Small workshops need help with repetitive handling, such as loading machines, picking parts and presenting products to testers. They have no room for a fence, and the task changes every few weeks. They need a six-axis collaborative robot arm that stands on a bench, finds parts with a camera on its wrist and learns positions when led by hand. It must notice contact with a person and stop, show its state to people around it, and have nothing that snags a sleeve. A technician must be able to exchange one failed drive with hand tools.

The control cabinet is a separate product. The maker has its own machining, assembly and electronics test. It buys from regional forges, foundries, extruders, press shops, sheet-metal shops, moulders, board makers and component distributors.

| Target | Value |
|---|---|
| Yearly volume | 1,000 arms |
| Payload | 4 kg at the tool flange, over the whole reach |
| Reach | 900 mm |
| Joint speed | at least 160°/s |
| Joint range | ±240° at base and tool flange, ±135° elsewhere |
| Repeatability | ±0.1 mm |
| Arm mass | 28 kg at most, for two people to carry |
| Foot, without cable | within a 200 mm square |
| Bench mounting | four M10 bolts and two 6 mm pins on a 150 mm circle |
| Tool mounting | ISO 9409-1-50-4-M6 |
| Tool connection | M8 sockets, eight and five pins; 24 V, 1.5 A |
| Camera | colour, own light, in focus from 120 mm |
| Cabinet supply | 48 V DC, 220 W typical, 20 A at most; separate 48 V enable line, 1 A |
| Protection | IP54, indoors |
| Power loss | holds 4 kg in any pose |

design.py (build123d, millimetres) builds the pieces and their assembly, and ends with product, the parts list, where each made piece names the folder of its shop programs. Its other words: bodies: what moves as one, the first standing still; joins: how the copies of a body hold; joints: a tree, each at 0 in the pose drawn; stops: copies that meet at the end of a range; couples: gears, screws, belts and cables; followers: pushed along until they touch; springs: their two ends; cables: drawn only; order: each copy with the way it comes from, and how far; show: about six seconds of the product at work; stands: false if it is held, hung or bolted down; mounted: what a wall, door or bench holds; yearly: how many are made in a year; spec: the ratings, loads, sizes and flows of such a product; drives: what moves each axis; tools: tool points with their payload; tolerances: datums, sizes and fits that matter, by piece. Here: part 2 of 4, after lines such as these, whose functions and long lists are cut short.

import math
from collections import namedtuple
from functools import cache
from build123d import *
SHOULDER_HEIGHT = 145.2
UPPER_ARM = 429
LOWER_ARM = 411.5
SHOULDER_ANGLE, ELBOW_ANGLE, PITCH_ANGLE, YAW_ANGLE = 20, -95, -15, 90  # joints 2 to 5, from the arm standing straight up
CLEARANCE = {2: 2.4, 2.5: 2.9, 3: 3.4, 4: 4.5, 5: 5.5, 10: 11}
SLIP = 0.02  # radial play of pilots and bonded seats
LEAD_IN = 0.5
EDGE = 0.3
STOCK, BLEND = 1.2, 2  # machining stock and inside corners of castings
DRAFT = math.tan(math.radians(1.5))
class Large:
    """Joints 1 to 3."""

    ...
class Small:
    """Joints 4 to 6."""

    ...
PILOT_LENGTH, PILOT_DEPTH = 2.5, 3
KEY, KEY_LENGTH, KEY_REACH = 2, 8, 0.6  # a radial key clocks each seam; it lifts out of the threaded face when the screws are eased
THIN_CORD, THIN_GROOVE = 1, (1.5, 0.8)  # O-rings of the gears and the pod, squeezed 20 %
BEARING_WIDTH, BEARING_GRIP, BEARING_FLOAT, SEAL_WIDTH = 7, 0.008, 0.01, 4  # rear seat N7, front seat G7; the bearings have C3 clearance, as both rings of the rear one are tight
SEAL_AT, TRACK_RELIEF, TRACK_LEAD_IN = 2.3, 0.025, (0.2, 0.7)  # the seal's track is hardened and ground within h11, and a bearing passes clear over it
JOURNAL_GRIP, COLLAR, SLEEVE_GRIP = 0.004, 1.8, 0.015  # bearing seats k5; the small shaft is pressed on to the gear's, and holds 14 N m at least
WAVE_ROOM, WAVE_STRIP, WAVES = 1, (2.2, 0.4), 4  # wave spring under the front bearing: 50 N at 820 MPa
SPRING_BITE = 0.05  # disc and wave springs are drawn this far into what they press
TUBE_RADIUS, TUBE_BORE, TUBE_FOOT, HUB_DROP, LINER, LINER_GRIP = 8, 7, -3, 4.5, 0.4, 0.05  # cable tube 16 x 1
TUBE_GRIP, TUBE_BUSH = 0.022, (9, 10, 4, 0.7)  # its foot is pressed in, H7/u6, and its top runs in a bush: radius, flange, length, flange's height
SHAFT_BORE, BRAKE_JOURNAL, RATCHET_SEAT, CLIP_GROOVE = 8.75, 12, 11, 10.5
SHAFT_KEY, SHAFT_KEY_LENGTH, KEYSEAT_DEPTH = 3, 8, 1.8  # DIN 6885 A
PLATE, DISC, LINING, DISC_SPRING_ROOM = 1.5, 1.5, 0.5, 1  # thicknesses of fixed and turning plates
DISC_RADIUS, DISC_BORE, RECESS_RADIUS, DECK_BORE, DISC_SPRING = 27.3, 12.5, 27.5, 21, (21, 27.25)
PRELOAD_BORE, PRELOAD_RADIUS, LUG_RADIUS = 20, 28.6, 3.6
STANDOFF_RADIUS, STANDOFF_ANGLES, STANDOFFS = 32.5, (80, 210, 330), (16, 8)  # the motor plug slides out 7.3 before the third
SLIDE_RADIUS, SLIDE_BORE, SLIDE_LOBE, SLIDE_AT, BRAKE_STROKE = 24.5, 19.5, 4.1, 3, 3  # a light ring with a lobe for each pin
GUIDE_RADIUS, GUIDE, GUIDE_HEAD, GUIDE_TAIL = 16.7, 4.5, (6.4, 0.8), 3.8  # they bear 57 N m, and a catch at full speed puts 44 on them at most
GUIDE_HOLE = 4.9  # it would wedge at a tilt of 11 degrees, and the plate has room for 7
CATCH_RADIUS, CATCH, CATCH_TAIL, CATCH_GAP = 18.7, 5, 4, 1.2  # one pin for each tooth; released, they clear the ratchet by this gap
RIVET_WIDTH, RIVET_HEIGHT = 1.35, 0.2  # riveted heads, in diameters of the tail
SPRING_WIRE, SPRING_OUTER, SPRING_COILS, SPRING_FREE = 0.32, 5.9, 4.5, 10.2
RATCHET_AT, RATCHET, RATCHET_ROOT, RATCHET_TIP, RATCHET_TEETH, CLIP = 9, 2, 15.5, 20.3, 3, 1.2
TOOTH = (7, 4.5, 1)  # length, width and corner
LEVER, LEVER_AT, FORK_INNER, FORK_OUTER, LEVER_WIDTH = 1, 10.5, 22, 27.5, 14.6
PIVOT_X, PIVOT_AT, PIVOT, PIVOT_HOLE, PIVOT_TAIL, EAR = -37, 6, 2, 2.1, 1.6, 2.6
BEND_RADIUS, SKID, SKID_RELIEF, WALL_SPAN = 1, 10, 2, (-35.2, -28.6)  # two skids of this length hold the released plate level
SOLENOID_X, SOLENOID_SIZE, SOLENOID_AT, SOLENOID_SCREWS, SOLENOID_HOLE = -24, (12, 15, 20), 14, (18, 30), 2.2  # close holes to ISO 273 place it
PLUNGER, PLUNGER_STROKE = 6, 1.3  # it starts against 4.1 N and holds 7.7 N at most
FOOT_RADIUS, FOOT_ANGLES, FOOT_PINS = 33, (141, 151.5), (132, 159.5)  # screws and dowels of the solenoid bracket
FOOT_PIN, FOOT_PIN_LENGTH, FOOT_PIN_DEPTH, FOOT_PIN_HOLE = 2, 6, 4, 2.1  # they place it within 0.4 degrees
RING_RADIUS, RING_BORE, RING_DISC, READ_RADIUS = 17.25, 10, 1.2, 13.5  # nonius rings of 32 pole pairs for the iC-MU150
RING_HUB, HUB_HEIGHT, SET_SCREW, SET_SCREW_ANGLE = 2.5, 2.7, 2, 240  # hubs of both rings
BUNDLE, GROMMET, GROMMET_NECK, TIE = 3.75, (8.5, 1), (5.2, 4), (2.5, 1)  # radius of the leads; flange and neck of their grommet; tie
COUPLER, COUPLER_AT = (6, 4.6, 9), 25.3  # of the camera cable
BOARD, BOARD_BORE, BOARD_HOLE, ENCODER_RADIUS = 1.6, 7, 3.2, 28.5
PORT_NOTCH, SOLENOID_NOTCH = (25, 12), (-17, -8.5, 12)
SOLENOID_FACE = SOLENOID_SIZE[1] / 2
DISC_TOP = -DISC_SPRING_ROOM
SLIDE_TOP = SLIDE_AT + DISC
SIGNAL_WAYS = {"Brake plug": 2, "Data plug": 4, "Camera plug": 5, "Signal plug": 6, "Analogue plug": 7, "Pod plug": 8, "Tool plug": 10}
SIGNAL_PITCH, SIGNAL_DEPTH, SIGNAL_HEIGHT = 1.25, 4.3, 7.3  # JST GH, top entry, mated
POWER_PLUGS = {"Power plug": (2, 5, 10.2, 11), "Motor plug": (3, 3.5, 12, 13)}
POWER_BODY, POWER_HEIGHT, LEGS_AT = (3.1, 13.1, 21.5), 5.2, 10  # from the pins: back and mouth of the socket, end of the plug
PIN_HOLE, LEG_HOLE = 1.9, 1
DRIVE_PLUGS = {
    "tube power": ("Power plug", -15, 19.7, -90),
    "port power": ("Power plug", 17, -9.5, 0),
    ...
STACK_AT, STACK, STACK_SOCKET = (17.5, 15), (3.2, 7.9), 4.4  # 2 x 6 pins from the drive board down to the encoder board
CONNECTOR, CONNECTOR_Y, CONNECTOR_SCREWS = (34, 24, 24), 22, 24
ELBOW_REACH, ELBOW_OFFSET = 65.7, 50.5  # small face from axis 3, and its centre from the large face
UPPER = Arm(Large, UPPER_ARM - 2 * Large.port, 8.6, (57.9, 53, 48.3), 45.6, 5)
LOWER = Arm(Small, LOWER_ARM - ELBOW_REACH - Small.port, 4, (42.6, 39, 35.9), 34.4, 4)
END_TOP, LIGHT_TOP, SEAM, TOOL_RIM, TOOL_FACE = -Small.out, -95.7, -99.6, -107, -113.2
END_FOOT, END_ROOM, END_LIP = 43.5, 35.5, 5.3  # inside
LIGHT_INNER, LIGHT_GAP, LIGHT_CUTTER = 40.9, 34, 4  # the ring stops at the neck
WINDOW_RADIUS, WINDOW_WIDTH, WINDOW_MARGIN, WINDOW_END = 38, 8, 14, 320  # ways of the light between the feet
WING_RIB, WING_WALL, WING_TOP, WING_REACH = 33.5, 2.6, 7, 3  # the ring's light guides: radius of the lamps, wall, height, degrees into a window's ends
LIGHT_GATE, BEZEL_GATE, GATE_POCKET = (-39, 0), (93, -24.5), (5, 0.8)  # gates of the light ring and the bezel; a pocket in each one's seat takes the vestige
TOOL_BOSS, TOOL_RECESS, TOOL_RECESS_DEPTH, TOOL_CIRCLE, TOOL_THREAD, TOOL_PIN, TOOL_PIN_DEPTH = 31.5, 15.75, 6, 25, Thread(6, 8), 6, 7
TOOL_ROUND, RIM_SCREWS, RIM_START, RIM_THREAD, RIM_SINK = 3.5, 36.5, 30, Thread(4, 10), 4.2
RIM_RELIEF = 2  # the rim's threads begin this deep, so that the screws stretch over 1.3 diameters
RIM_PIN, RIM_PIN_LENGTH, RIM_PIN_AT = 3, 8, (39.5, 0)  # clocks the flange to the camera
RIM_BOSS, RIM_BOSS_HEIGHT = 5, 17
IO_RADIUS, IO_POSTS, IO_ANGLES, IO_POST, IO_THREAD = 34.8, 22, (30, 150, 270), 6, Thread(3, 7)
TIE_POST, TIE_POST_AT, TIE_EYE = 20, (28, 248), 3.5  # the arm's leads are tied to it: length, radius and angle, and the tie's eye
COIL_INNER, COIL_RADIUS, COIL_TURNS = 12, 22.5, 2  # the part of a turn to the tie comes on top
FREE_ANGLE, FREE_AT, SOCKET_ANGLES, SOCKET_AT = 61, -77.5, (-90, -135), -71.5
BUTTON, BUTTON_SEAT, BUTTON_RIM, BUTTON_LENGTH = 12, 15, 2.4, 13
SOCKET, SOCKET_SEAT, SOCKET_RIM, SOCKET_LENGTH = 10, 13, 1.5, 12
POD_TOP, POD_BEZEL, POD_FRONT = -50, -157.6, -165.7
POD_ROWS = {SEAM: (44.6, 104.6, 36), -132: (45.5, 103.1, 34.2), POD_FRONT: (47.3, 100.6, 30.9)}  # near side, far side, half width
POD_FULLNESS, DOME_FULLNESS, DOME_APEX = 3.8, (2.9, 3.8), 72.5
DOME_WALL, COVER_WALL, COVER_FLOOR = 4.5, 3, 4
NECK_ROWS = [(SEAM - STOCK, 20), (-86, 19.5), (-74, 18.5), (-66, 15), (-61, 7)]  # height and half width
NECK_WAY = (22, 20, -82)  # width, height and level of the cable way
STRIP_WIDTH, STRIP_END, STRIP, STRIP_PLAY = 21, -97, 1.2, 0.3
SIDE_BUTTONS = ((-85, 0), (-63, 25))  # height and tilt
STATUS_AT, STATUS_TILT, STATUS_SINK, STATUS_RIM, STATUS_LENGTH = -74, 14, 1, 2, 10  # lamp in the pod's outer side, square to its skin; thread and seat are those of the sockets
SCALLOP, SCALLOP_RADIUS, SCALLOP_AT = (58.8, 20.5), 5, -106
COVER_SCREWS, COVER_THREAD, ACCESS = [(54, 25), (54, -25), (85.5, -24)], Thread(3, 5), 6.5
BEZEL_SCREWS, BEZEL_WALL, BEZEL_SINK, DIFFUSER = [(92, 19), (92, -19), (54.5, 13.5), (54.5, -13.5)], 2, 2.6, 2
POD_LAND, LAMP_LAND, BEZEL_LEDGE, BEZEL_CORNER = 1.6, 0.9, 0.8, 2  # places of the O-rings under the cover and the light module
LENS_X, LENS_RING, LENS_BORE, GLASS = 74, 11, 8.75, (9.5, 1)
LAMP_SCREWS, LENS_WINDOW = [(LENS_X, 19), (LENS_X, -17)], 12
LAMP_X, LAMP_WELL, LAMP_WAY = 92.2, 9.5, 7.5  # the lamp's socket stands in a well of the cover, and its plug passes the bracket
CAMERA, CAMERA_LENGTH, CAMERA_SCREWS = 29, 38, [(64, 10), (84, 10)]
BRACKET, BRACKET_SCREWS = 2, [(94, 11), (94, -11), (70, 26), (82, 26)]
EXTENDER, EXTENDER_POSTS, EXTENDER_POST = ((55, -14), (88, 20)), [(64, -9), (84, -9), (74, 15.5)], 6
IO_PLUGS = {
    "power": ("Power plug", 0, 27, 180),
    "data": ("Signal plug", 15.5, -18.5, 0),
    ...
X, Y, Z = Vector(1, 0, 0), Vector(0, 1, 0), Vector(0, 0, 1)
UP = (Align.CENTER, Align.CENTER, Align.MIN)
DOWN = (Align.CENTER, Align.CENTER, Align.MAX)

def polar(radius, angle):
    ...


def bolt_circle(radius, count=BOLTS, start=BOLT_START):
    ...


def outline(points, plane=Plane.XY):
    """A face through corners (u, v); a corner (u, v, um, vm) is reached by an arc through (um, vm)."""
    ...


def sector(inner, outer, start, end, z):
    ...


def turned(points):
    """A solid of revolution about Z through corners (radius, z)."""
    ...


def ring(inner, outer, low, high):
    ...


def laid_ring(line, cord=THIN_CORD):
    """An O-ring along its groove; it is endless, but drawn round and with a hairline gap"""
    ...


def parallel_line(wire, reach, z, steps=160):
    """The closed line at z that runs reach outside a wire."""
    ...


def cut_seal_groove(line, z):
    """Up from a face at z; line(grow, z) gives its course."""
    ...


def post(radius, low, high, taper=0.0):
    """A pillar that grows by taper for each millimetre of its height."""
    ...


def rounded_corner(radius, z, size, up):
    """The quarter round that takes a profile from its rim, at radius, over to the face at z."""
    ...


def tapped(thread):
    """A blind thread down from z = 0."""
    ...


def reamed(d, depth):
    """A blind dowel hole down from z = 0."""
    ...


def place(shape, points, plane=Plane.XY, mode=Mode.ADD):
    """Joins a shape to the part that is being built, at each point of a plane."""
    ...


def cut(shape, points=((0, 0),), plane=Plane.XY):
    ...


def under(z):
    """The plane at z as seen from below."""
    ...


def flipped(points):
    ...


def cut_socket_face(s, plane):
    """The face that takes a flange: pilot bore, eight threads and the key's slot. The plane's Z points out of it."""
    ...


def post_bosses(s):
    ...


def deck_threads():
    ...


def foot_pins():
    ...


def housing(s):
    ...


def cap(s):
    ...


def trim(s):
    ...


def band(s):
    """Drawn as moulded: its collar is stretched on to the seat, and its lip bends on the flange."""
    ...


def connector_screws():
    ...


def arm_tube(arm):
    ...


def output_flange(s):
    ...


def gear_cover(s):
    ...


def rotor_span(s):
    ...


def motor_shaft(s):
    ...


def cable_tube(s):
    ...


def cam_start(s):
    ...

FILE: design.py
def cam_profile(s):
    """Corners of the cam with its flexible ball bearing, outside the hub."""
    rim, low, high = s.cup - 0.65, cam_start(s), s.spline_end
    return [(s.journal + COLLAR, low), (rim - 4, low), (rim - 4, low + 1), (rim - 1.2, low + 1), (rim - 1.2, low), (rim, low), (rim, high), (rim - 1.2, high), (rim - 1.2, high - 1),
            (rim - 4, high - 1), (rim - 4, s.cam_end)]


def make_large_wave_generator():
    """Its keyed hub lies between the shaft's collar and the front bearing's inner ring."""
    s = Large
    bore, hub = s.journal + 1, s.bearing_at + BEARING_WIDTH + SLIP
    with BuildPart() as part:
        add(turned([(bore, hub), (s.journal + COLLAR, hub), *cam_profile(s), (bore, s.cam_end)]))
        with Locations((bore, 0, hub)):
            Box(2 * (SHAFT_KEY - KEYSEAT_DEPTH + 0.1), SHAFT_KEY + SLIP, s.cam_end - hub, align=UP, mode=Mode.SUBTRACT)
    return part.part


def make_small_wave_generator():
    """The cam is ground on the gear's hollow input shaft, which carries both bearings and, on its tail, the motor shaft."""
    s = Small
    seat, collar, front, rear = s.journal + JOURNAL_GRIP, s.journal + COLLAR, s.bearing_at + BEARING_WIDTH, s.gear_end - BEARING_WIDTH
    return turned([(s.input_bore, s.bearing_at), (seat - EDGE, s.bearing_at), (seat, s.bearing_at + EDGE), (seat, front), (collar, front), *cam_profile(s), (collar, s.cam_end), (collar, rear),
                   (seat, rear), (seat, s.input_end - EDGE), (seat - EDGE, s.input_end), (s.input_bore, s.input_end)])


def stator(s):
    """Laminated stack with potted end turns."""
    (low, high), turns, r = s.stack, s.end_turns, s.stator - SLIP
    return turned([(s.air_gap, low), (s.air_gap + 1, low), (s.air_gap + 2, low - turns), (r - 3, low - turns), (r - 2, low), (r, low), (r, high), (r - 2, high), (r - 3, high + turns),
                   (s.air_gap + 2, high + turns), (s.air_gap + 1, high), (s.air_gap, high)])


def rotor(s):
    """A steel sleeve with sixteen magnets."""
    low, high = rotor_span(s)
    with BuildPart() as part:
        add(ring(s.rotor_seat, s.air_gap - 3, low, high))
        with BuildPart(mode=Mode.PRIVATE) as magnets:
            add(ring(s.air_gap - 3, s.air_gap - 0.5, *s.stack))
            with PolarLocations(s.air_gap, 16):
                Box(8, 1.2, 2 * high, mode=Mode.SUBTRACT)
        add(magnets.part)
    return part.part


def ball_ring(s, outer):
    mid = s.journal + 0.32 * (s.bearing - s.journal)
    return ring(mid + 0.2, s.bearing, 0, BEARING_WIDTH) if outer else ring(s.journal, mid, 0, BEARING_WIDTH)


def waved_ring(outer, width, thickness, waves, room):
    """A wave spring with a gap, in a room that begins at z = 0."""
    rise = (room - thickness) / 2 + SPRING_BITE
    with BuildPart() as part:
        for angle in (7.5 * k for k in range(1, 48)):
            with BuildSketch(Plane.XZ.rotated((0, 0, angle))):
                with Locations((outer - width / 2, room / 2 + rise * math.sin(math.radians(waves * angle)))):
                    Rectangle(width, thickness)
        loft()
    return part.part


def wave_spring(s):
    """It preloads the shaft's two bearings."""
    return waved_ring(s.bearing - 0.3, *WAVE_STRIP, WAVES, WAVE_ROOM)


def shaft_seal(s):
    track = s.track - TRACK_RELIEF
    return turned([(track - 0.15, 0.6), (track + 0.9, 0.2), (track + 1.2, 3), (s.seal - 0.9, 3), (s.seal - 0.9, 0), (s.seal + 0.05, 0), (s.seal + 0.05, SEAL_WIDTH),
                   (track + 0.4, SEAL_WIDTH), (track + 0.3, 1.6)])


def make_shaft_key():
    with BuildPart() as part:
        with BuildSketch():
            SlotOverall(SHAFT_KEY_LENGTH, SHAFT_KEY)
        extrude(amount=SHAFT_KEY)
    return part.part


def make_seam_key():
    with BuildPart() as part:
        Box(KEY_LENGTH, KEY - SLIP, KEY - SLIP)
    return part.part


# ================================================================ Brake
# The plates lie on z = 0; pins, lever and bracket have their heights from the deck.
def guide_pins():
    return bolt_circle(GUIDE_RADIUS, RATCHET_TEETH, 180 / RATCHET_TEETH)


def catch_pins():
    """Teeth cover all at once or none, so that the plate rises level."""
    return bolt_circle(CATCH_RADIUS, RATCHET_TEETH, 0)


def make_brake_disc():
    with BuildPart() as part:
        with BuildSketch():
            Circle(DISC_RADIUS)
            Circle(DISC_BORE, mode=Mode.SUBTRACT)
            with Locations(*guide_pins()):
                Circle(GUIDE_TAIL / 2, mode=Mode.SUBTRACT)
        extrude(amount=DISC)
    return part.part


def make_brake_lining():
    return ring(DECK_BORE + 0.3, RECESS_RADIUS - 0.1, 0, LINING)


def make_disc_spring():
    (inner, outer), thickness, low, high = DISC_SPRING, Large.disc_spring[0], -SPRING_BITE, DISC_SPRING_ROOM + SPRING_BITE
    return turned([(inner, high), (inner, high - thickness), (outer, low), (outer, low + thickness)])


def make_preload_spring():
    return waved_ring(DISC_SPRING[1], *Small.preload_spring[:3], DISC_SPRING_ROOM)


def make_preload_plate():
    with BuildPart() as part:
        with BuildSketch() as plate:
            Circle(PRELOAD_RADIUS)
            for angle in STANDOFF_ANGLES:
                with Locations(polar(STANDOFF_RADIUS - 3, angle)):
                    SlotCenterToCenter(6, 2 * LUG_RADIUS, rotation=angle)
            fillet([v for v in plate.vertices() if abs(math.hypot(v.X, v.Y) - PRELOAD_RADIUS) < 0.01 and abs(v.Y) > 0.01], 1.5)
            Circle(PRELOAD_BORE, mode=Mode.SUBTRACT)
            with Locations(*deck_threads()[:3]):
                Circle(BOARD_HOLE / 2, mode=Mode.SUBTRACT)
        extrude(amount=PLATE)
    return part.part


def make_sliding_plate():
    with BuildPart() as part:
        with BuildSketch() as plate:
            Circle(SLIDE_RADIUS)
            Circle(SLIDE_BORE, mode=Mode.SUBTRACT)
            with Locations(*guide_pins(), *catch_pins()):
                Circle(SLIDE_LOBE)
            fillet([v for v in plate.vertices() if abs(math.hypot(v.X, v.Y) - SLIDE_BORE) < 0.01], 1.5)
            with Locations(*guide_pins()):
                Circle(GUIDE_HOLE / 2, mode=Mode.SUBTRACT)
            with Locations(*catch_pins()):
                Circle(CATCH_TAIL / 2, mode=Mode.SUBTRACT)
        extrude(amount=DISC)
    return part.part


def guide_pin_profile():
    neck, (head, height) = SLIDE_TOP + BRAKE_STROKE, GUIDE_HEAD
    return [(GUIDE_TAIL / 2, DISC_TOP - DISC), (GUIDE_TAIL / 2, DISC_TOP), (GUIDE / 2, DISC_TOP), (GUIDE / 2, neck), (head / 2, neck), (head / 2, neck + height)]


def catch_pin_profile():
    return [(CATCH_TAIL / 2, SLIDE_AT), (CATCH_TAIL / 2, SLIDE_TOP), (CATCH / 2, SLIDE_TOP), (CATCH / 2, RATCHET_AT - CATCH_GAP)]


def pivot_pin_profile():
    """Along Z, from the outside of the bracket's wall to the head."""
    head = PLATE + 2 * SOLENOID_FACE
    return [(PIVOT_TAIL / 2, 0), (PIVOT_TAIL / 2, PLATE), (PIVOT / 2, PLATE), (PIVOT / 2, head), (PIVOT - 0.2, head), (PIVOT - 0.2, head + 1)]


def pin(corners):
    """With its tail riveted over."""
    tail, seat = corners[0]
    rim, low = RIVET_WIDTH * tail, seat - RIVET_HEIGHT * 2 * tail
    return turned([(0, low), (rim, low), (rim, seat), *corners, (0, corners[-1][1])])


def make_guide_pin():
    return pin(guide_pin_profile())


def make_catch_pin():
    return pin(catch_pin_profile())


def make_pivot_pin():
    return pin(pivot_pin_profile())


def make_brake_spring():
    return ring(SPRING_OUTER / 2 - SPRING_WIRE, SPRING_OUTER / 2, 0, SLIDE_AT - DISC_TOP)


def make_ratchet():
    with BuildPart() as part:
        with BuildSketch() as star:
            Circle(RATCHET_ROOT)
            with PolarLocations(RATCHET_TIP - TOOTH[0] / 2, RATCHET_TEETH, 180 / RATCHET_TEETH):
                RectangleRounded(*TOOTH)
            fillet([v for v in star.vertices() if abs(math.hypot(v.X, v.Y) - RATCHET_ROOT) < 0.01 and abs(v.Y) > 1], 1.5)
            Circle(RATCHET_SEAT, mode=Mode.SUBTRACT)
        extrude(amount=RATCHET)
    return part.part


def make_retaining_ring():
    with BuildPart() as part:
        with BuildSketch():
            Circle(CLIP_GROOVE + 2.6)
            with Locations((2.8, CLIP_GROOVE + 2.2), (-2.8, CLIP_GROOVE + 2.2)):
                Circle(2)
                Circle(0.9, mode=Mode.SUBTRACT)
            Circle(CLIP_GROOVE, mode=Mode.SUBTRACT)
            with Locations((0, CLIP_GROOVE)):
                Rectangle(1.6, 12, mode=Mode.SUBTRACT)
        extrude(amount=CLIP)
    return part.part


def bend_section(corner, along, toward, thickness):
    """Corners of a right-angle bend. Its outside corner would lie at corner; its legs leave along and toward."""
    spot = lambda a, b: (corner[0] + along[0] * a + toward[0] * b, corner[1] + along[1] * a + toward[1] * b)
    outer = BEND_RADIUS + thickness
    out_mid, in_mid = outer * (1 - math.sqrt(0.5)), outer - BEND_RADIUS * math.sqrt(0.5)
    return [spot(outer, thickness), spot(outer, 0), (*spot(0, outer), *spot(out_mid, out_mid)), spot(thickness, outer), (*spot(outer, thickness), *spot(in_mid, in_mid))]


def bend(corner, along, toward, thickness, plane, width):
    """The bend as a solid, reaching width from a plane."""
    corners = bend_section(corner, along, toward, thickness)
    with BuildPart() as part:
        extrude(outline([corners[-1], *corners[1:-1]], plane), width, dir=plane.z_dir)
    return part.part


def lever_top():
    """The flat of the lever: a fork round the ratchet, and a tail between the ears."""
    zone, heel = BEND_RADIUS + LEVER, -SKID / 2 - SKID_RELIEF
    tail, knee = LEVER_WIDTH / 2 - zone, FORK_INNER + zone
    root, crook = -math.sqrt(FORK_OUTER**2 - tail**2), math.sqrt(FORK_INNER**2 - heel**2)
    half = [(heel, crook, -FORK_INNER, 0), (heel, knee), (SKID / 2, knee), (SKID / 2, FORK_OUTER), (0, FORK_OUTER), (root, tail, *polar(FORK_OUTER, 135)), (PIVOT_X - EAR, tail)]
    back = [(PIVOT_X - EAR, -tail), (root, -tail), (0, -FORK_OUTER, *polar(FORK_OUTER, -135)), (SKID / 2, -FORK_OUTER), (SKID / 2, -knee), (heel, -knee), (heel, -crook)]
    return [*half, *back]


def make_brake_lever():
    top, zone, side = LEVER_AT + LEVER, BEND_RADIUS + LEVER, LEVER_WIDTH / 2
    with BuildPart() as half:
        add(bend((-FORK_INNER, top), (-1, 0), (0, -1), LEVER, Plane.YZ.offset(-SKID / 2), SKID))
        with Locations((0, -FORK_INNER - LEVER / 2, SLIDE_TOP)):
            Box(SKID, LEVER, top - zone - SLIDE_TOP, align=UP)
        add(bend((-side, top), (1, 0), (0, -1), LEVER, Plane.YZ.offset(PIVOT_X - EAR), 2 * EAR))
        extrude(outline([(PIVOT_X + EAR, top - zone), (PIVOT_X - EAR, top - zone), (PIVOT_X - EAR, PIVOT_AT), (PIVOT_X + EAR, PIVOT_AT, PIVOT_X, PIVOT_AT - EAR)], Plane.XZ.offset(side - LEVER)), LEVER, dir=-Y)
        cut(post(PIVOT_HOLE / 2, 0, side + 1), [(PIVOT_X, PIVOT_AT)], Plane.XZ)
    with BuildPart() as part:
        extrude(outline(lever_top(), Plane.XY.offset(LEVER_AT)), LEVER, dir=Z)
        add(half.part)
        mirror(half.part, Plane.XZ)
    return part.part


def bracket_foot():
    """It follows the deck, and ends in a half round about the far dowel."""
    start, end = SOLENOID_FACE + BEND_RADIUS + PLATE, FOOT_PINS[0]
    inner, outer = PRELOAD_RADIUS + 0.5, math.hypot(WALL_SPAN[0], start)
    tip = Vector(polar((inner + outer) / 2, end)) + Vector(polar((outer - inner) / 2, end - 90))
    return [(WALL_SPAN[1], start), polar(inner, 155), (*polar(inner, end), *polar(inner, 150)), (*polar(outer, end), tip.X, tip.Y), (WALL_SPAN[0], start, *polar(outer, 150))]


def bracket_wall():
    """Corners (x, z) of the wall above its bend."""
    zone, top, back = BEND_RADIUS + PLATE, SOLENOID_AT + SOLENOID_SIZE[2], PIVOT_X - EAR
    left, right = WALL_SPAN
    return [(right, zone), (right, SOLENOID_AT - 1), (SOLENOID_X + 4, SOLENOID_AT + 1), (SOLENOID_X + 4, top), (SOLENOID_X - 5, top), (back, PIVOT_AT + EAR), (back, PIVOT_AT - 1.5), (left, zone)]

def make_solenoid_bracket():
    face = SOLENOID_FACE
    with BuildPart() as part:
        extrude(outline(bracket_foot()), PLATE, dir=Z)
        add(bend((face, 0), (1, 0), (0, 1), PLATE, Plane.YZ.offset(WALL_SPAN[0]), WALL_SPAN[1] - WALL_SPAN[0]))
        extrude(outline(bracket_wall(), Plane.XZ.offset(-face)), PLATE, dir=Y)
        cut(post(CLEARANCE[3] / 2, -1, PLATE + 1), deck_threads()[3:])
        cut(post(FOOT_PIN_HOLE / 2, -1, PLATE + 1), foot_pins())
        cut(post(SOLENOID_HOLE / 2, -face - 2, 0), [(SOLENOID_X, z) for z in SOLENOID_SCREWS], Plane.XZ)
        cut(post(PIVOT_TAIL / 2, -face - 2, 0), [(PIVOT_X, PIVOT_AT)], Plane.XZ)
    return part.part


def make_solenoid():
    with BuildPart() as part:
        with Locations((0, 0, SOLENOID_AT)):
            Box(*SOLENOID_SIZE, align=UP)
        cut(post(PLUNGER / 2 + 0.05, SOLENOID_AT + 5, SOLENOID_AT + 17 + PLUNGER_STROKE))
        cut(post(1.05, SOLENOID_AT, SOLENOID_AT + 5))
        cut(post(1, -SOLENOID_FACE, 3.3 - SOLENOID_FACE), [(0, z) for z in SOLENOID_SCREWS], Plane.XZ)
    return part.part


def make_plunger():
    tip = LEVER_AT + LEVER
    return turned([(0, tip), (1, tip + 1, math.sqrt(0.5), tip + 1 - math.sqrt(0.5)), (1, SOLENOID_AT + 5), (PLUNGER / 2, SOLENOID_AT + 5), (PLUNGER / 2, SOLENOID_AT + 17), (0, SOLENOID_AT + 17)])


# ================================================================ Encoders, boards and plugs
def encoder_ring(seat, bore, disc, hub):
    """A magnet disc with a hub; a set screw holds it, so that it comes off for service. disc and hub are spans of z."""
    with BuildPart() as part:
        add(ring(bore, RING_RADIUS, *disc))
        add(ring(seat, seat + RING_HUB, *hub))
        cut(post(SET_SCREW / 2, 0, seat + RING_HUB + 1), [(0, sum(hub) / 2)], Plane.YZ)
    return part.part


def make_motor_ring():
    """Its disc rests on the shaft's end, at z = 0."""
    return encoder_ring(RATCHET_SEAT, RING_BORE, (0, RING_DISC), (-HUB_HEIGHT, 0))


def make_output_ring():
    """Its disc faces down, and is set over the chip with a feeler gauge."""
    return encoder_ring(TUBE_RADIUS, TUBE_RADIUS, (0, RING_DISC), (RING_DISC, RING_DISC + HUB_HEIGHT))


def make_grommet():
    """It is slit, and sits in the drive board, whose top is at z = 0. The tie draws its neck shut on the leads, and their twist ends there."""
    (flange, thickness), (neck, height), waist = GROMMET, GROMMET_NECK, BOARD_BORE + 0.1
    return turned([(BUNDLE, -BOARD - thickness), (flange, -BOARD - thickness), (flange, -BOARD), (waist, -BOARD), (waist, 0), (flange, 0), (flange, thickness),
                   (neck, thickness), (neck, height), (BUNDLE, height)])


def make_cable_tie():
    """Drawn tight round the grommet's neck."""
    (width, thickness), radius = TIE, GROMMET_NECK[0] - 0.2
    with BuildPart() as part:
        add(ring(radius, radius + thickness, 0, width))
        with Locations((-radius - 2, 0, 0)):
            Box(3.5, 4.5, width + 1, align=UP)
    return part.part


def tie_level():
    return SEAM + PILOT_LENGTH + IO_POST + BOARD + TIE_POST


def make_post_tie():
    """Its eye lies on the post, at z = 0, and its loop is drawn tight round the four leads, which lie one above the other."""
    (width, thickness), x = TIE, COIL_RADIUS - TIE_POST_AT[0]
    low, high = DATA.coil[0] - DATA.d / 2 - tie_level(), PLUS.coil[0] + PLUS.d / 2 - tie_level()
    with BuildPart() as part:
        with BuildSketch():
            Circle(TIE_EYE)
            with Locations((x / 2 + 1, 0)):
                Rectangle(-x - 2, width)
            Circle(BOARD_HOLE / 2, mode=Mode.SUBTRACT)
        extrude(amount=thickness)
        with BuildSketch(Plane.XZ):
            with Locations((x, (low + high) / 2)):
                SlotOverall(high - low + 2 * thickness, VIDEO.d + 2 * thickness, rotation=90)
                SlotOverall(high - low, VIDEO.d, rotation=90, mode=Mode.SUBTRACT)
        extrude(amount=width / 2, both=True)
    return part.part


def make_stack_socket():
    with BuildPart() as part:
        Box(*STACK, STACK_SOCKET, align=UP)
        with Locations((0, 0, STACK_SOCKET)):
            Box(STACK[0] - 1.2, STACK[1] - 0.8, 3.2, align=DOWN, mode=Mode.SUBTRACT)
    return part.part


def make_stack_header():
    height = STANDOFFS[1] - STACK_SOCKET - 0.3
    with BuildPart() as part:
        Box(*STACK, height, align=DOWN)
        Box(STACK[0] - 1.2, STACK[1] - 0.8, height + 3, align=DOWN)
    return part.part


def make_camera_coupler():
    length, width, height = COUPLER
    with BuildPart() as part:
        Box(length, width, height * 0.6, align=UP)
        Box(length - 0.8, width - 0.8, height, align=UP)
    return part.part


def power_holes(plugs):
    """Place and diameter of the holes for the pins and legs that pass through a board."""
    holes = []
    for kind, x, y, angle in plugs:
        if kind in POWER_PLUGS:
            ways, pitch, _, span = POWER_PLUGS[kind]
            spots = [((k - (ways - 1) / 2) * pitch, 0, PIN_HOLE) for k in range(ways)] + [(side * span / 2, LEGS_AT, LEG_HOLE) for side in (-1, 1)]
            holes += [(Vector(x, y) + Vector(u, v).rotate(Axis.Z, angle), d) for u, v, d in spots]
    return holes


def cut_power_holes(plugs):
    for spot, d in power_holes(plugs):
        with Locations(spot):
            Circle(d / 2, mode=Mode.SUBTRACT)


def cut_board_openings(bore):
    x, low, high = SOLENOID_NOTCH
    Circle(bore, mode=Mode.SUBTRACT)
    with Locations((x - 20, (low + high) / 2)):
        RectangleRounded(40, high - low, 1.5, mode=Mode.SUBTRACT)
    with Locations(*deck_threads()[:3]):
        Circle(BOARD_HOLE / 2, mode=Mode.SUBTRACT)


def make_encoder_board():
    with BuildPart() as part:
        with BuildSketch():
            Circle(ENCODER_RADIUS)
            for angle in STANDOFF_ANGLES:
                with Locations(polar(STANDOFF_RADIUS - 6, angle)):
                    SlotCenterToCenter(12, 7.8, rotation=angle)
            cut_board_openings(TUBE_BUSH[0])
        extrude(amount=BOARD)
    return part.part


def drive_board(s):
    with BuildPart() as part:
        with BuildSketch():
            Circle(s.board)
            cut_board_openings(BOARD_BORE)
            with Locations((PORT_NOTCH[0] + 20, 0)):
                RectangleRounded(40, 2 * PORT_NOTCH[1], 1.5, mode=Mode.SUBTRACT)
            for spot, _ in post_bosses(s):
                with Locations(spot):
                    Circle(3.5, mode=Mode.SUBTRACT)
            cut_power_holes(DRIVE_PLUGS.values())
        extrude(amount=BOARD)
    return part.part


def signal_plug(kind):
    """A socket with its keyed plug in it, the leads leaving at the top; only the socket is soldered, and the plug pulls out"""
    length, width, height = (SIGNAL_WAYS[kind] - 1) * SIGNAL_PITCH + 4.5, SIGNAL_DEPTH, SIGNAL_HEIGHT
    with BuildPart() as part:
        Box(length, width - 1, height * 0.6, align=UP)
        Box(length - 2, width - 1.6, height, align=UP)
        with Locations((0, width / 2 - 0.8, height * 0.35)):
            Box(length * 0.4, 1.6, height * 0.55, align=UP)
    return part.part


def power_plug(kind):
    """The same for a lying socket, whose leads leave toward Y"""
    (back, mouth, end), (_, _, width, span) = POWER_BODY, POWER_PLUGS[kind]
    with BuildPart() as part:
        for start, stop, inset in ((back, mouth, 0), (mouth, end, 0.2)):
            with Locations((0, (start + stop) / 2, POWER_HEIGHT / 2)):
                Box(width - 2 * inset, stop - start, POWER_HEIGHT - 2 * inset)
        with Locations((0, LEGS_AT, 0)):
            Box(span + 1, 2, 1, align=UP)
        for spot, d in power_holes([(kind, 0, 0, 0)]):
            place(post(d / 2 - 0.15, -2 * BOARD, POWER_HEIGHT / 2 if d == PIN_HOLE else 0), [spot])
            if d == PIN_HOLE:
                with Locations((spot.X, back / 2 - 0.5, POWER_HEIGHT / 2)):
                    Box(d, back + 1, d)
    return part.part


# ================================================================ Standard parts
HEADS = {"ISO4762": {2: (3.8, 2), 2.5: (4.5, 2.5), 3: (5.5, 3), 4: (7, 4)}, "ISO7380": {3: (5.7, 1.65)}, "ISO4017": {3: (5.5, 2), 5: (8, 3.5)}}
SOCKETS = {2: 1.5, 2.5: 2, 3: 2.5, 4: 3}
FACE_SCREW, POST_FLATS = {Large: 20, Small: 12}, 4.7


def hexagon(flats, low, high):
    with BuildPart() as part:
        with BuildSketch(Plane.XY.offset(low)):
            RegularPolygon(flats / 2, 6, major_radius=False)
        extrude(amount=high - low)
    return part.part


def screw(standard, d, length):
    width, height = HEADS[standard][d]
    tip = 0.12 * d
    with BuildPart() as part:
        add(turned([(0, -length), (d / 2 - tip, -length), (d / 2, tip - length), (d / 2, 0), (0, 0)]))
        if standard == "ISO4017":
            add(hexagon(width, 0, height))
        elif standard == "ISO7380":
            add(turned([(0, 0), (width / 2, 0), (width / 2, 0.25), (1.3, height, 2.2, 1.1), (0, height)]))
            cut(hexagon(2, 0.6, height))
        else:
            add(turned([(0, 0), (width / 2, 0), (width / 2, 0.9 * height), (0.45 * width, height), (0, height)]))
            cut(hexagon(SOCKETS[d], 0.45 * height, height))
    return part.part


def face_screw(s):
    """A hexagon screw with its captive washer, whose underside is at z = 0."""
    width, thickness = s.washer
    with BuildPart() as part:
        add(post(width / 2, 0, thickness))
        place(screw("ISO4017", s.bolt.d, FACE_SCREW[s]), [(0, 0, thickness)])
    return part.part


def make_set_screw():
    r = SET_SCREW / 2
    with BuildPart() as part:
        add(turned([(0, -RING_HUB), (0.75 * r, -RING_HUB), (r, r / 4 - RING_HUB), (r, 0), (0, 0)]))
        cut(hexagon(0.9, -1, 0))
    return part.part


def dowel(d, length):
    r, edge = d / 2, d / 10
    return turned([(0, 0), (r - edge, 0), (r, edge), (r, length - edge), (r - edge, length), (0, length)])


def standoff_depth(length):
    return min(5, length - 2)


def standoff_stud(length):
    return 5 if length == TIE_POST else 6


def standoff(length):
    """M3, male below z = 0 and female at the top."""
    with BuildPart() as part:
        add(hexagon(POST_FLATS, 0, length))
        add(post(1.5, -standoff_stud(length), 0))
        cut(post(1.5, length - standoff_depth(length), length))
    return part.part


def make_clinch_standoff():
    return ring(1.5, 2.1, 0, EXTENDER_POST)


def make_gland():
    with BuildPart() as part:
        add(turned([(0, -8), (8, -8), (8, 0), (7.6, 0), (7.6, 5.5), (10.6, 5.5), (10.6, 19), (7.6, 25, 9.8, 22.3), (0, 25)]))
        add(hexagon(19, 0, 3.5))
        cut(post(5, -8, 25))
    return part.part


def make_base_connector():
    with BuildPart() as part:
        Box(*CONNECTOR[:2], CONNECTOR[2] - 4, align=UP)
        Box(CONNECTOR[0] - 4, CONNECTOR[1] - 8, CONNECTOR[2], align=UP)
        cut(post(1.5, 0, 6), [(x, 0) for x, _ in connector_screws()])
    return part.part


# ================================================================ End module
def pod_row(z):
    """Near side, far side and half width of the pod at a height below its seam."""
    weight = lambda a: math.prod((z - b) / (a - b) for b in POD_ROWS if b != a)
    return [sum(weight(a) * row[k] for a, row in POD_ROWS.items()) for k in range(3)]


def pod_section(z, near, far, width, inset=0.0):
    half, steps = (far - near) / 2 - inset, 32

    def spot(angle):
        c, n = math.cos(angle), math.sin(angle)
        size = (abs(c) ** POD_FULLNESS + abs(n) ** POD_FULLNESS) ** (-1 / POD_FULLNESS)
        return (near + far) / 2 + half * size * c, (width - inset) * size * n, z

    return Wire([Edge.make_spline([spot(2 * math.pi * (k / steps + 0.5)) for k in range(steps)], periodic=True, parameters=list(range(steps + 1)))])


def pod_loft(low, high, inset=0.0):
    return Solid.make_loft([pod_section(z, *pod_row(z), inset) for z in (low, (low + high) / 2, high)])


def dome_row(z, inset=0.0):
    near, far, width = POD_ROWS[SEAM]
    rise = (z - SEAM) / (POD_TOP - inset - SEAM)
    thick, wide = ((1 - max(rise, 0) ** power) ** (1 / power) * (1 - 0.03 * rise) for power in DOME_FULLNESS)
    centre = (near + far) / 2 + (DOME_APEX - (near + far) / 2) * max(rise, 0) ** 2
    half = ((far - near) / 2 - inset) * thick
    return centre - half, centre + half, (width - inset) * wide


@cache
def dome(inset, drop):
    """The pod's rounded back, from drop below the seam."""
    height = POD_TOP - inset - SEAM
    levels = [SEAM - drop, *(SEAM + height * rise for rise in (0.14, 0.3, 0.45, 0.6, 0.73, 0.84, 0.92, 0.97, 0.993, 0.9993))]
    return Solid.make_loft([pod_section(z, *dome_row(z, inset)) for z in levels])


def neck():
    """The web between body and pod, hollowed into a fillet on each side."""
    sections = []
    for z, width in NECK_ROWS:
        near, far, pod = dome_row(z)
        gap = lambda y: (math.sqrt(Small.radius**2 - y * y), (near + far) / 2 - (far - near) / 2 * (1 - (y / pod) ** POD_FULLNESS) ** (1 / POD_FULLNESS))
        reach, waist = width + 4.5, sum(gap(width + 1.5)) / 2
        body, back = gap(reach)[0] - 0.8, gap(reach)[1] + 0.8
        corners = [(body, -reach), (back, -reach, waist, -width), (back + 3, 0), (back, reach), (body, reach, waist, width), (body - 3, 0)]
        sections.append(outline(corners, Plane.XY.offset(z)).faces()[0].outer_wire())
    return Solid.make_loft(sections)


def strip_band(play, low):
    """The band over the dome in which the button strip lies."""
    x, half, flare = DOME_APEX + 1, STRIP_WIDTH / 2 - play, 1.1
    with BuildPart() as part:
        extrude(outline([(x - half - flare, POD_TOP + 5), (x + half + flare, POD_TOP + 5), (x + half, low + half), (x - half, low + half, x, low)], Plane.XZ), 50, both=True)
    return part.part


def radial_plane(angle, radius, z):
    return Plane((*polar(radius, angle), z), -Z, Vector(*polar(1, angle)))


def button_planes():
    """Seats of the free-drive button and of the pod's three; Z points outward."""
    x = DOME_APEX + 1
    planes = [radial_plane(FREE_ANGLE, Small.radius - 1.6, FREE_AT), Plane((x, 0, POD_TOP - BUTTON_RIM + 0.2), X, Z)]
    for z, tilt in SIDE_BUTTONS:
        out = Vector(0, *polar(1, 180 - tilt))
        planes.append(Plane(Vector(x, -dome_row(z)[2], z) - out * (BUTTON_RIM - 0.4), X, out))
    return planes


def status_plane():
    """Seat of the status lamp; Z points outward."""
    c, n = polar(1, STATUS_TILT)
    out = Vector(c, 0, n)
    return Plane(Vector(dome_row(STATUS_AT)[1], 0, STATUS_AT) - out * STATUS_SINK, Y, out)


def socket_planes():
    return [radial_plane(angle, Small.radius + 0.2 - SOCKET_RIM, SOCKET_AT) for angle in SOCKET_ANGLES]


def end_face():
    return Plane((0, 0, END_TOP), -X, Z)


def rim_screws():
    return bolt_circle(RIM_SCREWS, 4, RIM_START)


@cache
def end_skin():
    with BuildPart() as recess:
        add(strip_band(0, STRIP_END))
        cut(dome(STRIP, 3))
    with BuildPart() as pod:
        add(dome(0, STOCK))
        cut(recess.part)
    with BuildPart() as skin:
        add(post(END_FOOT, SEAM - STOCK, END_TOP + STOCK, (Small.radius - END_FOOT) / (END_TOP - SEAM + STOCK)))
        add(pod.part)
        add(neck())
    return skin.part


@cache
def end_room():
    low, lip = SEAM - 12, END_TOP - END_LIP
    with BuildPart() as room:
        add(turned([(0, low), (END_ROOM, low), (END_ROOM, lip - BLEND), rounded_corner(END_ROOM, lip, BLEND, 1), (Small.pilot - STOCK, lip), (Small.pilot - STOCK, END_TOP + 12), (0, END_TOP + 12)]))
        add(dome(DOME_WALL, 4))
        with Locations((Small.radius, 0, NECK_WAY[2])):
            Box(24, *NECK_WAY[:2])
        cut(post(RIM_BOSS, low - 1, SEAM + RIM_BOSS_HEIGHT), rim_screws())
        cut(post(4.5, low - 1, POD_TOP), COVER_SCREWS + BRACKET_SCREWS)
    return room.part


def light_windows():
    """Start and end angle of each window between the feet."""
    return [(RIM_START + 90 * k + WINDOW_MARGIN, min(RIM_START + 90 * (k + 1) - WINDOW_MARGIN, WINDOW_END)) for k in range(4)]


def light_wings():
    return [(start - WING_REACH, end + WING_REACH) for start, end in light_windows()]


def pod_seal_line(grow, z):
    return parallel_line(pod_section(0, *POD_ROWS[SEAM], POD_LAND), grow, z)


def make_pod_ring():
    return laid_ring(pod_seal_line(0, SEAM + THIN_GROOVE[1] / 2))


def make_end_body():
    with BuildPart() as part:
        add(end_skin())
        cut(end_room())
        cut_socket_face(Small, end_face())
        # Underside: face, pilot between the feet, rebate of the light ring, windows, groove of the pod's O-ring, threads
        with Locations((30, 0, SEAM)):
            Box(180, 100, 3, align=DOWN, mode=Mode.SUBTRACT)
        cut(post(Small.pilot, SEAM, SEAM + PILOT_DEPTH))
        with BuildSketch(Plane.XY.offset(SEAM)):
            SlotArc(Edge.make_circle(LIGHT_INNER - 0.2 + LIGHT_CUTTER / 2, start_angle=LIGHT_GAP, end_angle=360 - LIGHT_GAP), LIGHT_CUTTER)
            for start, end in light_windows():
                SlotArc(Edge.make_circle(WINDOW_RADIUS, start_angle=start, end_angle=end), WINDOW_WIDTH)
        extrude(amount=LIGHT_TOP - SEAM, mode=Mode.SUBTRACT)
        cut_seal_groove(pod_seal_line, SEAM)
        cut(tapped(RIM_THREAD), flipped(rim_screws()), under(SEAM))
        cut(post(CLEARANCE[4] / 2, SEAM, SEAM + RIM_RELIEF), rim_screws())
        cut(reamed(RIM_PIN, RIM_PIN_LENGTH / 2 + 0.2), [RIM_PIN_AT], under(SEAM))
        cut(tapped(COVER_THREAD), flipped(COVER_SCREWS + BRACKET_SCREWS), under(SEAM))
        # Seats and threads of buttons, sockets and status lamp
        for planes, d, seat in ((button_planes(), BUTTON, BUTTON_SEAT), ([*socket_planes(), status_plane()], SOCKET, SOCKET_SEAT)):
            for plane in planes:
                cut(turned([(0, 5), (seat / 2, 5), (seat / 2, 0), (d / 2, 0), (d / 2, -BUTTON_LENGTH), (0, -BUTTON_LENGTH)]), plane=plane)
    return part.part


@cache
def strip_blank():
    with BuildPart() as part:
        add(dome(0, STOCK))
        add(strip_band(STRIP_PLAY, STRIP_END + STRIP_PLAY), mode=Mode.INTERSECT)
        cut(dome(STRIP - 0.1, 3))
    return part.part


def make_button_strip():
    with BuildPart() as part:
        add(strip_blank())
        for plane in button_planes()[1:]:
            cut(post(BUTTON_SEAT / 2, -4, 5), plane=plane)
    return part.part


def make_light_ring():
    """A wing in each window guides the light: it takes it in at the top of its rib, under the lamps, and turns it outward by a 45 degree face. The frosted rim spreads it."""
    top, inner, outer = LIGHT_TOP - SEAM - 0.05, WING_RIB - WING_WALL / 2, WING_RIB + WING_WALL / 2
    rim = [(LIGHT_INNER, 0), (END_FOOT, 0), (END_FOOT - 0.1, top), (LIGHT_INNER + 0.1, top)]
    wing = [(outer, 0), (LIGHT_INNER + 1, 0), (LIGHT_INNER + 1, WING_WALL), (inner, WING_WALL)]
    with BuildPart() as part:
        revolve(outline(rim, Plane.XZ.rotated((0, 0, LIGHT_GAP))), Axis.Z, 360 - 2 * LIGHT_GAP)
        for start, end in light_wings():
            revolve(outline(wing, Plane.XZ.rotated((0, 0, start))), Axis.Z, end - start)
            loft([sector(inner + draft, outer - draft, start + 2 * draft, end - 2 * draft, z) for z, draft in ((WING_WALL, 0), (WING_TOP, 0.1))], ruled=True)
    return part.part


def tool_flange_profile():
    """Corners of the section: the tool's side and the body's side."""
    pilot, top, r = Small.pilot - SLIP, SEAM + PILOT_LENGTH, Small.radius
    below = [(TOOL_RECESS, TOOL_FACE + TOOL_RECESS_DEPTH), (TOOL_RECESS, TOOL_FACE + LEAD_IN), (TOOL_RECESS + LEAD_IN, TOOL_FACE), (TOOL_BOSS - LEAD_IN, TOOL_FACE),
             (TOOL_BOSS, TOOL_FACE + LEAD_IN), (TOOL_BOSS, TOOL_RIM), (r - TOOL_ROUND, TOOL_RIM), (r, TOOL_RIM + TOOL_ROUND, *rounded_corner(r, TOOL_RIM, TOOL_ROUND, -1)[2:])]
    return below, [(r, SEAM), (pilot, SEAM), (pilot, top - LEAD_IN), (pilot - LEAD_IN, top)]


def io_posts():
    return [*(polar(IO_POSTS, angle) for angle in IO_ANGLES), polar(*TIE_POST_AT)]


def make_tool_flange():
    below, beside = tool_flange_profile()
    with BuildPart() as part:
        add(turned([(0, below[0][1]), *below, *beside, (0, beside[-1][1])]))
        cut(tapped(TOOL_THREAD), bolt_circle(TOOL_CIRCLE, 4, 45), under(TOOL_FACE))
        cut(reamed(TOOL_PIN, TOOL_PIN_DEPTH), [(TOOL_CIRCLE, 0)], under(TOOL_FACE))
        cut(post(CLEARANCE[4] / 2, TOOL_RIM, SEAM), rim_screws())
        cut(post(4, TOOL_RIM - 1, TOOL_RIM + RIM_SINK), rim_screws())
        cut(reamed(RIM_PIN, RIM_PIN_LENGTH / 2 + 0.2), [RIM_PIN_AT], Plane.XY.offset(SEAM))
        cut(tapped(IO_THREAD), io_posts(), Plane.XY.offset(SEAM + PILOT_LENGTH))
        cut(post(GATE_POCKET[0] / 2, SEAM - GATE_POCKET[1], SEAM), [LIGHT_GATE])
    return part.part


def scallop_corner(z, grow):
    slope = DRAFT * (SCALLOP_AT - z) + grow
    return SCALLOP[0] + slope, SCALLOP[1] - slope


def scallops(low, high, grow=0.0):
    """The two flutes that let a driver reach the cover's screws."""
    with BuildPart() as part:
        for side in (1, -1):
            for z in (low, high):
                x, y = scallop_corner(z, grow)
                with BuildSketch(Plane.XY.offset(z)):
                    with Locations((x - 15, side * (y + 15))):
                        RectangleRounded(30, 30, SCALLOP_RADIUS + grow)
            loft()
    return part.part


@cache
def cover_skin():
    with BuildPart() as skin:
        add(pod_loft(POD_BEZEL - STOCK, SEAM + STOCK))
        cut(scallops(POD_BEZEL - 3, SCALLOP_AT - 0.5))
    return skin.part


@cache
def cover_room():
    floor = POD_BEZEL + COVER_FLOOR
    with BuildPart() as room:
        add(pod_loft(floor, SEAM + 12, COVER_WALL))
        fillet(room.faces().sort_by(Axis.Z)[0].edges(), BLEND)
        cut(scallops(floor - 1, SEAM + 13, COVER_WALL))
        with BuildSketch(Plane.XY.offset(floor - 1)):
            with Locations(Pos(*COVER_SCREWS[2]) * Rot(0, 0, -70) * Pos(8, 0)):
                SlotCenterToCenter(16, ACCESS + 7.4)
        extrude(amount=SEAM + 14 - floor, taper=1, mode=Mode.SUBTRACT)
        place(post(LENS_WINDOW - 0.2, POD_BEZEL - STOCK - 2, floor + 1, DRAFT), [(LENS_X, 0)])
    return room.part


def make_pod_cover():
    with BuildPart() as part:
        add(cover_skin())
        cut(cover_room())
        for z, align in ((SEAM, UP), (POD_BEZEL, DOWN)):
            with Locations((LENS_X, 0, z)):
                Box(80, 90, 3, align=align, mode=Mode.SUBTRACT)
        cut(post(ACCESS / 2, POD_BEZEL, SCALLOP_AT), COVER_SCREWS[2:])
        cut(post(ACCESS / 2, SCALLOP_AT - 2, SCALLOP_AT), COVER_SCREWS[:2])
        cut(post(CLEARANCE[3] / 2, SCALLOP_AT, SEAM), COVER_SCREWS)
        cut(post(1.25, POD_BEZEL, POD_BEZEL + COVER_FLOOR + 2.5), BEZEL_SCREWS + LAMP_SCREWS)
        cut(post(LAMP_WELL / 2, POD_BEZEL, POD_BEZEL + COVER_FLOOR + BLEND), [(LAMP_X, 0)])
        cut_seal_groove(lamp_seal_line, POD_BEZEL)
        cut(post(GATE_POCKET[0] / 2, POD_BEZEL, POD_BEZEL + GATE_POCKET[1]), [BEZEL_GATE])
    return part.part


def bezel_opening(inset):
    """The face inside the bezel's wall and bosses."""
    z = POD_FRONT + DIFFUSER
    x, y = scallop_corner(z, inset)
    with BuildSketch() as opening:
        add(Face(pod_section(0, *pod_row(z), inset)))
        with Locations((x - 15, y + 15), (x - 15, -y - 15)):
            RectangleRounded(30, 30, SCALLOP_RADIUS + inset, mode=Mode.SUBTRACT)
        with Locations(*BEZEL_SCREWS):
            Circle(1.8 + inset, mode=Mode.SUBTRACT)
        with Locations(COVER_SCREWS[2]):
            Circle(ACCESS / 2 + inset - 0.7, mode=Mode.SUBTRACT)
    return max(opening.faces(), key=lambda face: face.area)


@cache
def bezel_window(draft=0.0):
    """The opening behind the diffuser's ledge, with round corners."""
    face = bezel_opening(BEZEL_WALL + BEZEL_LEDGE + draft)
    heading = lambda edge, corner: edge % round(edge.param_at_point(corner))
    meeting = lambda corner: [heading(edge, corner) for edge in face.edges() if edge.distance_to(corner) < 1e-4]
    return face.fillet_2d(BEZEL_CORNER, [corner for corner in face.vertices() if Vector.cross(*meeting(corner)).length > 0.1])


def lamp_seal_line(grow, z):
    """Along the light module's O-ring, which runs round the window and inside the screws."""
    return parallel_line(bezel_window().outer_wire(), LAMP_LAND + grow, z)


def make_lamp_ring():
    return laid_ring(lamp_seal_line(0, POD_BEZEL + THIN_GROOVE[1] / 2))


@cache
def bezel_skin():
    rows = [(POD_FRONT, 0.9), (POD_FRONT + 0.3, 0.3), (POD_FRONT + 1, 0), (POD_BEZEL, 0)]
    with BuildPart() as skin:
        add(Solid.make_loft([pod_section(z, *pod_row(z), inset) for z, inset in rows], ruled=True))
        cut(scallops(POD_FRONT - 1, POD_BEZEL + 1))
    return skin.part


def make_light_bezel():
    with BuildPart() as part:
        add(bezel_skin())
        extrude(Pos(0, 0, POD_FRONT) * bezel_opening(BEZEL_WALL), DIFFUSER, dir=Z, mode=Mode.SUBTRACT)
        loft([Pos(0, 0, POD_FRONT + DIFFUSER) * bezel_window(0.15), Pos(0, 0, POD_BEZEL) * bezel_window()], ruled=True, mode=Mode.SUBTRACT)
        cut(post(2.5, POD_FRONT, POD_FRONT + BEZEL_SINK), BEZEL_SCREWS)
        cut(post(CLEARANCE[2.5] / 2, POD_FRONT, POD_BEZEL, DRAFT / 2), BEZEL_SCREWS)
        cut(post(ACCESS / 2, POD_FRONT, POD_BEZEL, DRAFT / 2), COVER_SCREWS[2:])
    return part.part


def make_diffuser():
    with BuildPart() as part:
        extrude(bezel_opening(BEZEL_WALL + 0.2), DIFFUSER, dir=Z)
        cut(post(LENS_RING + 0.1, 0, DIFFUSER), [(LENS_X, 0)])
    return part.part


def lens_ring_profile():
    length = POD_BEZEL - BOARD - POD_FRONT
    return [(LENS_RING - EDGE, 0), (LENS_RING, EDGE), (LENS_RING, length)], [(GLASS[0] + 0.1, length), (GLASS[0] + 0.1, 1), (LENS_BORE, 1), (LENS_BORE, 0)]


def make_lens_ring():
    outside, bore = lens_ring_profile()
    return turned([*outside, *bore])


def make_lens_glass():
    return post(GLASS[0], 0, GLASS[1])


def make_light_board():
    """Its lamps face the work: it lies upside down in the pod."""
    with BuildPart() as part:
        with BuildSketch():
            RectangleRounded(44, 26, 6)
            with Locations((0, -1)):
                RectangleRounded(17, 45, 4)
            with Locations((3, 0)):
                RectangleRounded(32, 30, 3)
            Circle(LENS_BORE, mode=Mode.SUBTRACT)
            with Locations(*[(x - LENS_X, -y) for x, y in LAMP_SCREWS]):
                Circle(1.35, mode=Mode.SUBTRACT)
            with Locations(*[(x - LENS_X, -y) for x, y in BEZEL_SCREWS]):
                Circle(5.2, mode=Mode.SUBTRACT)
        extrude(amount=BOARD)
    return part.part


def make_camera():
    """Hangs from its back face, looking down."""
    with BuildPart() as part:
        with BuildSketch():
            RectangleRounded(CAMERA, CAMERA, 2)
        extrude(amount=-CAMERA_LENGTH)
        add(turned([(0, -CAMERA_LENGTH), (10, -CAMERA_LENGTH), (10, -48), (8, -48), (8, -60), (6.5, -60), (0, -59)]))
        cut(post(1.5, -5, 0), [(x - LENS_X, y) for x, y in CAMERA_SCREWS])
    return part.part


def camera_bracket_outline():
    return [(59, -14), (86, -14), (90, -15.5), (98, -15.5), (98, 15.5), (87, 30), (66, 30), (66, 17), (59, 14)]

def make_camera_bracket():
    with BuildPart() as part:
        with BuildSketch() as plate:
            add(outline(camera_bracket_outline()))
            fillet(plate.vertices(), 2)
            with Locations(*BRACKET_SCREWS, *CAMERA_SCREWS):
                Circle(CLEARANCE[3] / 2, mode=Mode.SUBTRACT)
            with Locations(*EXTENDER_POSTS):
                Circle(2.1, mode=Mode.SUBTRACT)
            with Locations((LAMP_X, 0)):
                Circle(LAMP_WAY / 2, mode=Mode.SUBTRACT)
        extrude(amount=BRACKET)
    return part.part


def make_extender_board():
    (x0, y0), (x1, y1) = EXTENDER
    with BuildPart() as part:
        with BuildSketch():
            with Locations(((x0 + x1) / 2, (y0 + y1) / 2)):
                RectangleRounded(x1 - x0, y1 - y0, 2)
            with Locations(*EXTENDER_POSTS):
                Circle(BOARD_HOLE / 2, mode=Mode.SUBTRACT)
        extrude(amount=BOARD)
    return part.part


def make_io_board():
    with BuildPart() as part:
        with BuildSketch():
            Circle(IO_RADIUS)
            with Locations(*rim_screws()):
                Circle(RIM_BOSS + 0.7, mode=Mode.SUBTRACT)
            with Locations(*io_posts()):
                Circle(BOARD_HOLE / 2, mode=Mode.SUBTRACT)
            cut_power_holes(IO_PLUGS.values())
        extrude(amount=BOARD)
    return part.part


def make_button():
    r = BUTTON_SEAT / 2 - 0.25
    return turned([(0, -BUTTON_LENGTH + 2), (4.5, -BUTTON_LENGTH + 2), (4.5, -7), (BUTTON / 2, -7), (BUTTON / 2, 0), (r, 0), (r, BUTTON_RIM - 1), (r - 1.8, BUTTON_RIM), (4.5, BUTTON_RIM),
                   (4.5, 1), (4.2, 1), (4.2, BUTTON_RIM), (0, BUTTON_RIM + 0.3)])


def make_status_lamp():
    """Its lens stands proud of the skin, so that it shows from the sides too."""
    r = SOCKET_SEAT / 2 - 0.25
    return turned([(0, -STATUS_LENGTH), (SOCKET / 2, -STATUS_LENGTH), (SOCKET / 2, 0), (r, 0), (r, STATUS_SINK), (r - 1.5, STATUS_RIM), (0, STATUS_RIM)])


def make_tool_socket():
    r = SOCKET_SEAT / 2 - 0.25
    return turned([(0, -SOCKET_LENGTH), (SOCKET / 2, -SOCKET_LENGTH), (SOCKET / 2, 0), (r, 0), (r, SOCKET_RIM), (4, SOCKET_RIM), (4, -4.5), (0, -4.5)])


def make_socket_cap():
    with BuildPart() as part:
        add(hexagon(12, 0, 3.8))
        add(post(4, -5, 0))
        with Locations((0, 0, 3)):
            Box(1, 14, 1, align=UP, mode=Mode.SUBTRACT)
    return part.part


# ================================================================ The pieces that come in both sizes
def make_large_housing():
    return housing(Large)


def make_small_housing():
    return housing(Small)


def make_large_cap():
    return cap(Large)


def make_small_cap():
    return cap(Small)


def make_large_trim():
    return trim(Large)


def make_small_trim():
    return trim(Small)


def make_large_band():
    return band(Large)


def make_small_band():
    return band(Small)


def make_large_output_flange():
    return output_flange(Large)


def make_small_output_flange():
    return output_flange(Small)


def make_large_gear_cover():
    return gear_cover(Large)


def make_small_gear_cover():
    return gear_cover(Small)


def make_large_motor_shaft():
    return motor_shaft(Large)


def make_small_motor_shaft():
    return motor_shaft(Small)


def make_large_cable_tube():
    return cable_tube(Large)


def make_small_cable_tube():
    return cable_tube(Small)


def make_large_drive_board():
    return drive_board(Large)


def make_small_drive_board():
    return drive_board(Small)


def make_upper_arm():
    return arm_tube(UPPER)


def make_lower_arm():
    return arm_tube(LOWER)


# ================================================================ Layout
PLACES, JOINS, JOINTS, COUPLES, FOLLOWERS, SPRINGS, STOPS, DRIVES, CABLES = {}, [], [], [], [], [], [], [], []
BODIES = {"base": []}
FLIP = Rot(180, 0, 0)


def lean(angle):
    return Vector(math.sin(math.radians(angle)), 0, math.cos(math.radians(angle)))


def frame(origin, x, z):
    return Plane(origin, x, z).location


def spot(at, point=(0, 0, 0)):
    return Vector(point).transform(Matrix(at.wrapped.Transformation()))


def way(at, direction):
    return spot(at, direction) - spot(at)


def listed(vector):
    return [round(v, 4) for v in vector]


def put(name, body, at):
    """Places one more copy of a piece on a body, and gives its name."""
    PLACES.setdefault(name, []).append(at)
    BODIES.setdefault(body, []).append(f"{name}-{len(PLACES[name])}")
    return BODIES[body][-1]


def put_at(name, body, at, points, z, turn=Rot(0, 0, 0)):
    return [put(name, body, at * Pos(x, y, z) * turn) for x, y in points]


def step(names, direction=None, travel=0):
    names = [names] if isinstance(names, str) else list(names)
    return {"put": names} if direction is None else {"put": names, "from": listed(direction), "travel": travel}


def fitted(name, how="opened"):
    """A ring that is sprung or stretched into its groove, or a tie that is drawn tight."""
    return {"put": [name], "in_place": how}


def group(name, steps, direction, travel):
    return [{"group": name, "steps": steps}, step("@" + name, direction, travel)]


def put_plugs(table, board, body, at):
    """Solders the sockets to a board whose top is at z = 0 of at."""
    plugs = [put(kind, body, at * Pos(x, y, 0) * Rot(0, 0, angle)) for kind, x, y, angle in table]
    JOINS.extend([name, board, "solder"] for name in plugs)
    return [step(board), step(plugs, way(at, Z), 15)]


UPPER_WAY, LOWER_WAY, WRIST_WAY = (lean(sum((SHOULDER_ANGLE, ELBOW_ANGLE, PITCH_ANGLE)[:k])) for k in (1, 2, 3))
TOOL_WAY = Y.rotate(Axis((0, 0, 0), WRIST_WAY), YAW_ANGLE)
SHOULDER_OFFSET, WRIST_OFFSET = Large.port + Large.out, Small.port + Small.out
CENTRE_1 = Z * SHOULDER_HEIGHT
CENTRE_2 = CENTRE_1 + Y * SHOULDER_OFFSET
CENTRE_3 = CENTRE_2 + UPPER_WAY * UPPER_ARM
CENTRE_4 = CENTRE_3 - Y * (Large.out + ELBOW_OFFSET) + LOWER_WAY * LOWER_ARM
CENTRE_5 = CENTRE_4 + Y * WRIST_OFFSET
CENTRE_6 = CENTRE_5 + WRIST_WAY * WRIST_OFFSET
AT_1, AT_2, AT_3 = frame(CENTRE_1, Y, Z), frame(CENTRE_2, UPPER_WAY, Y), frame(CENTRE_3, -UPPER_WAY, Y)
AT_4, AT_5, AT_6 = frame(CENTRE_4, -LOWER_WAY, -Y), frame(CENTRE_5, -Y, -WRIST_WAY), frame(CENTRE_6, -WRIST_WAY, -TOOL_WAY)
ELBOW_AT = frame(CENTRE_3 - Y * Large.out, LOWER_WAY, -Y)
END_AT = frame(CENTRE_6, WRIST_WAY, -TOOL_WAY)

# The ten screwed faces: size, the body they lie in, and their plane, whose Z points from the threads to the keyholes
Seam = namedtuple("Seam", "size body at")
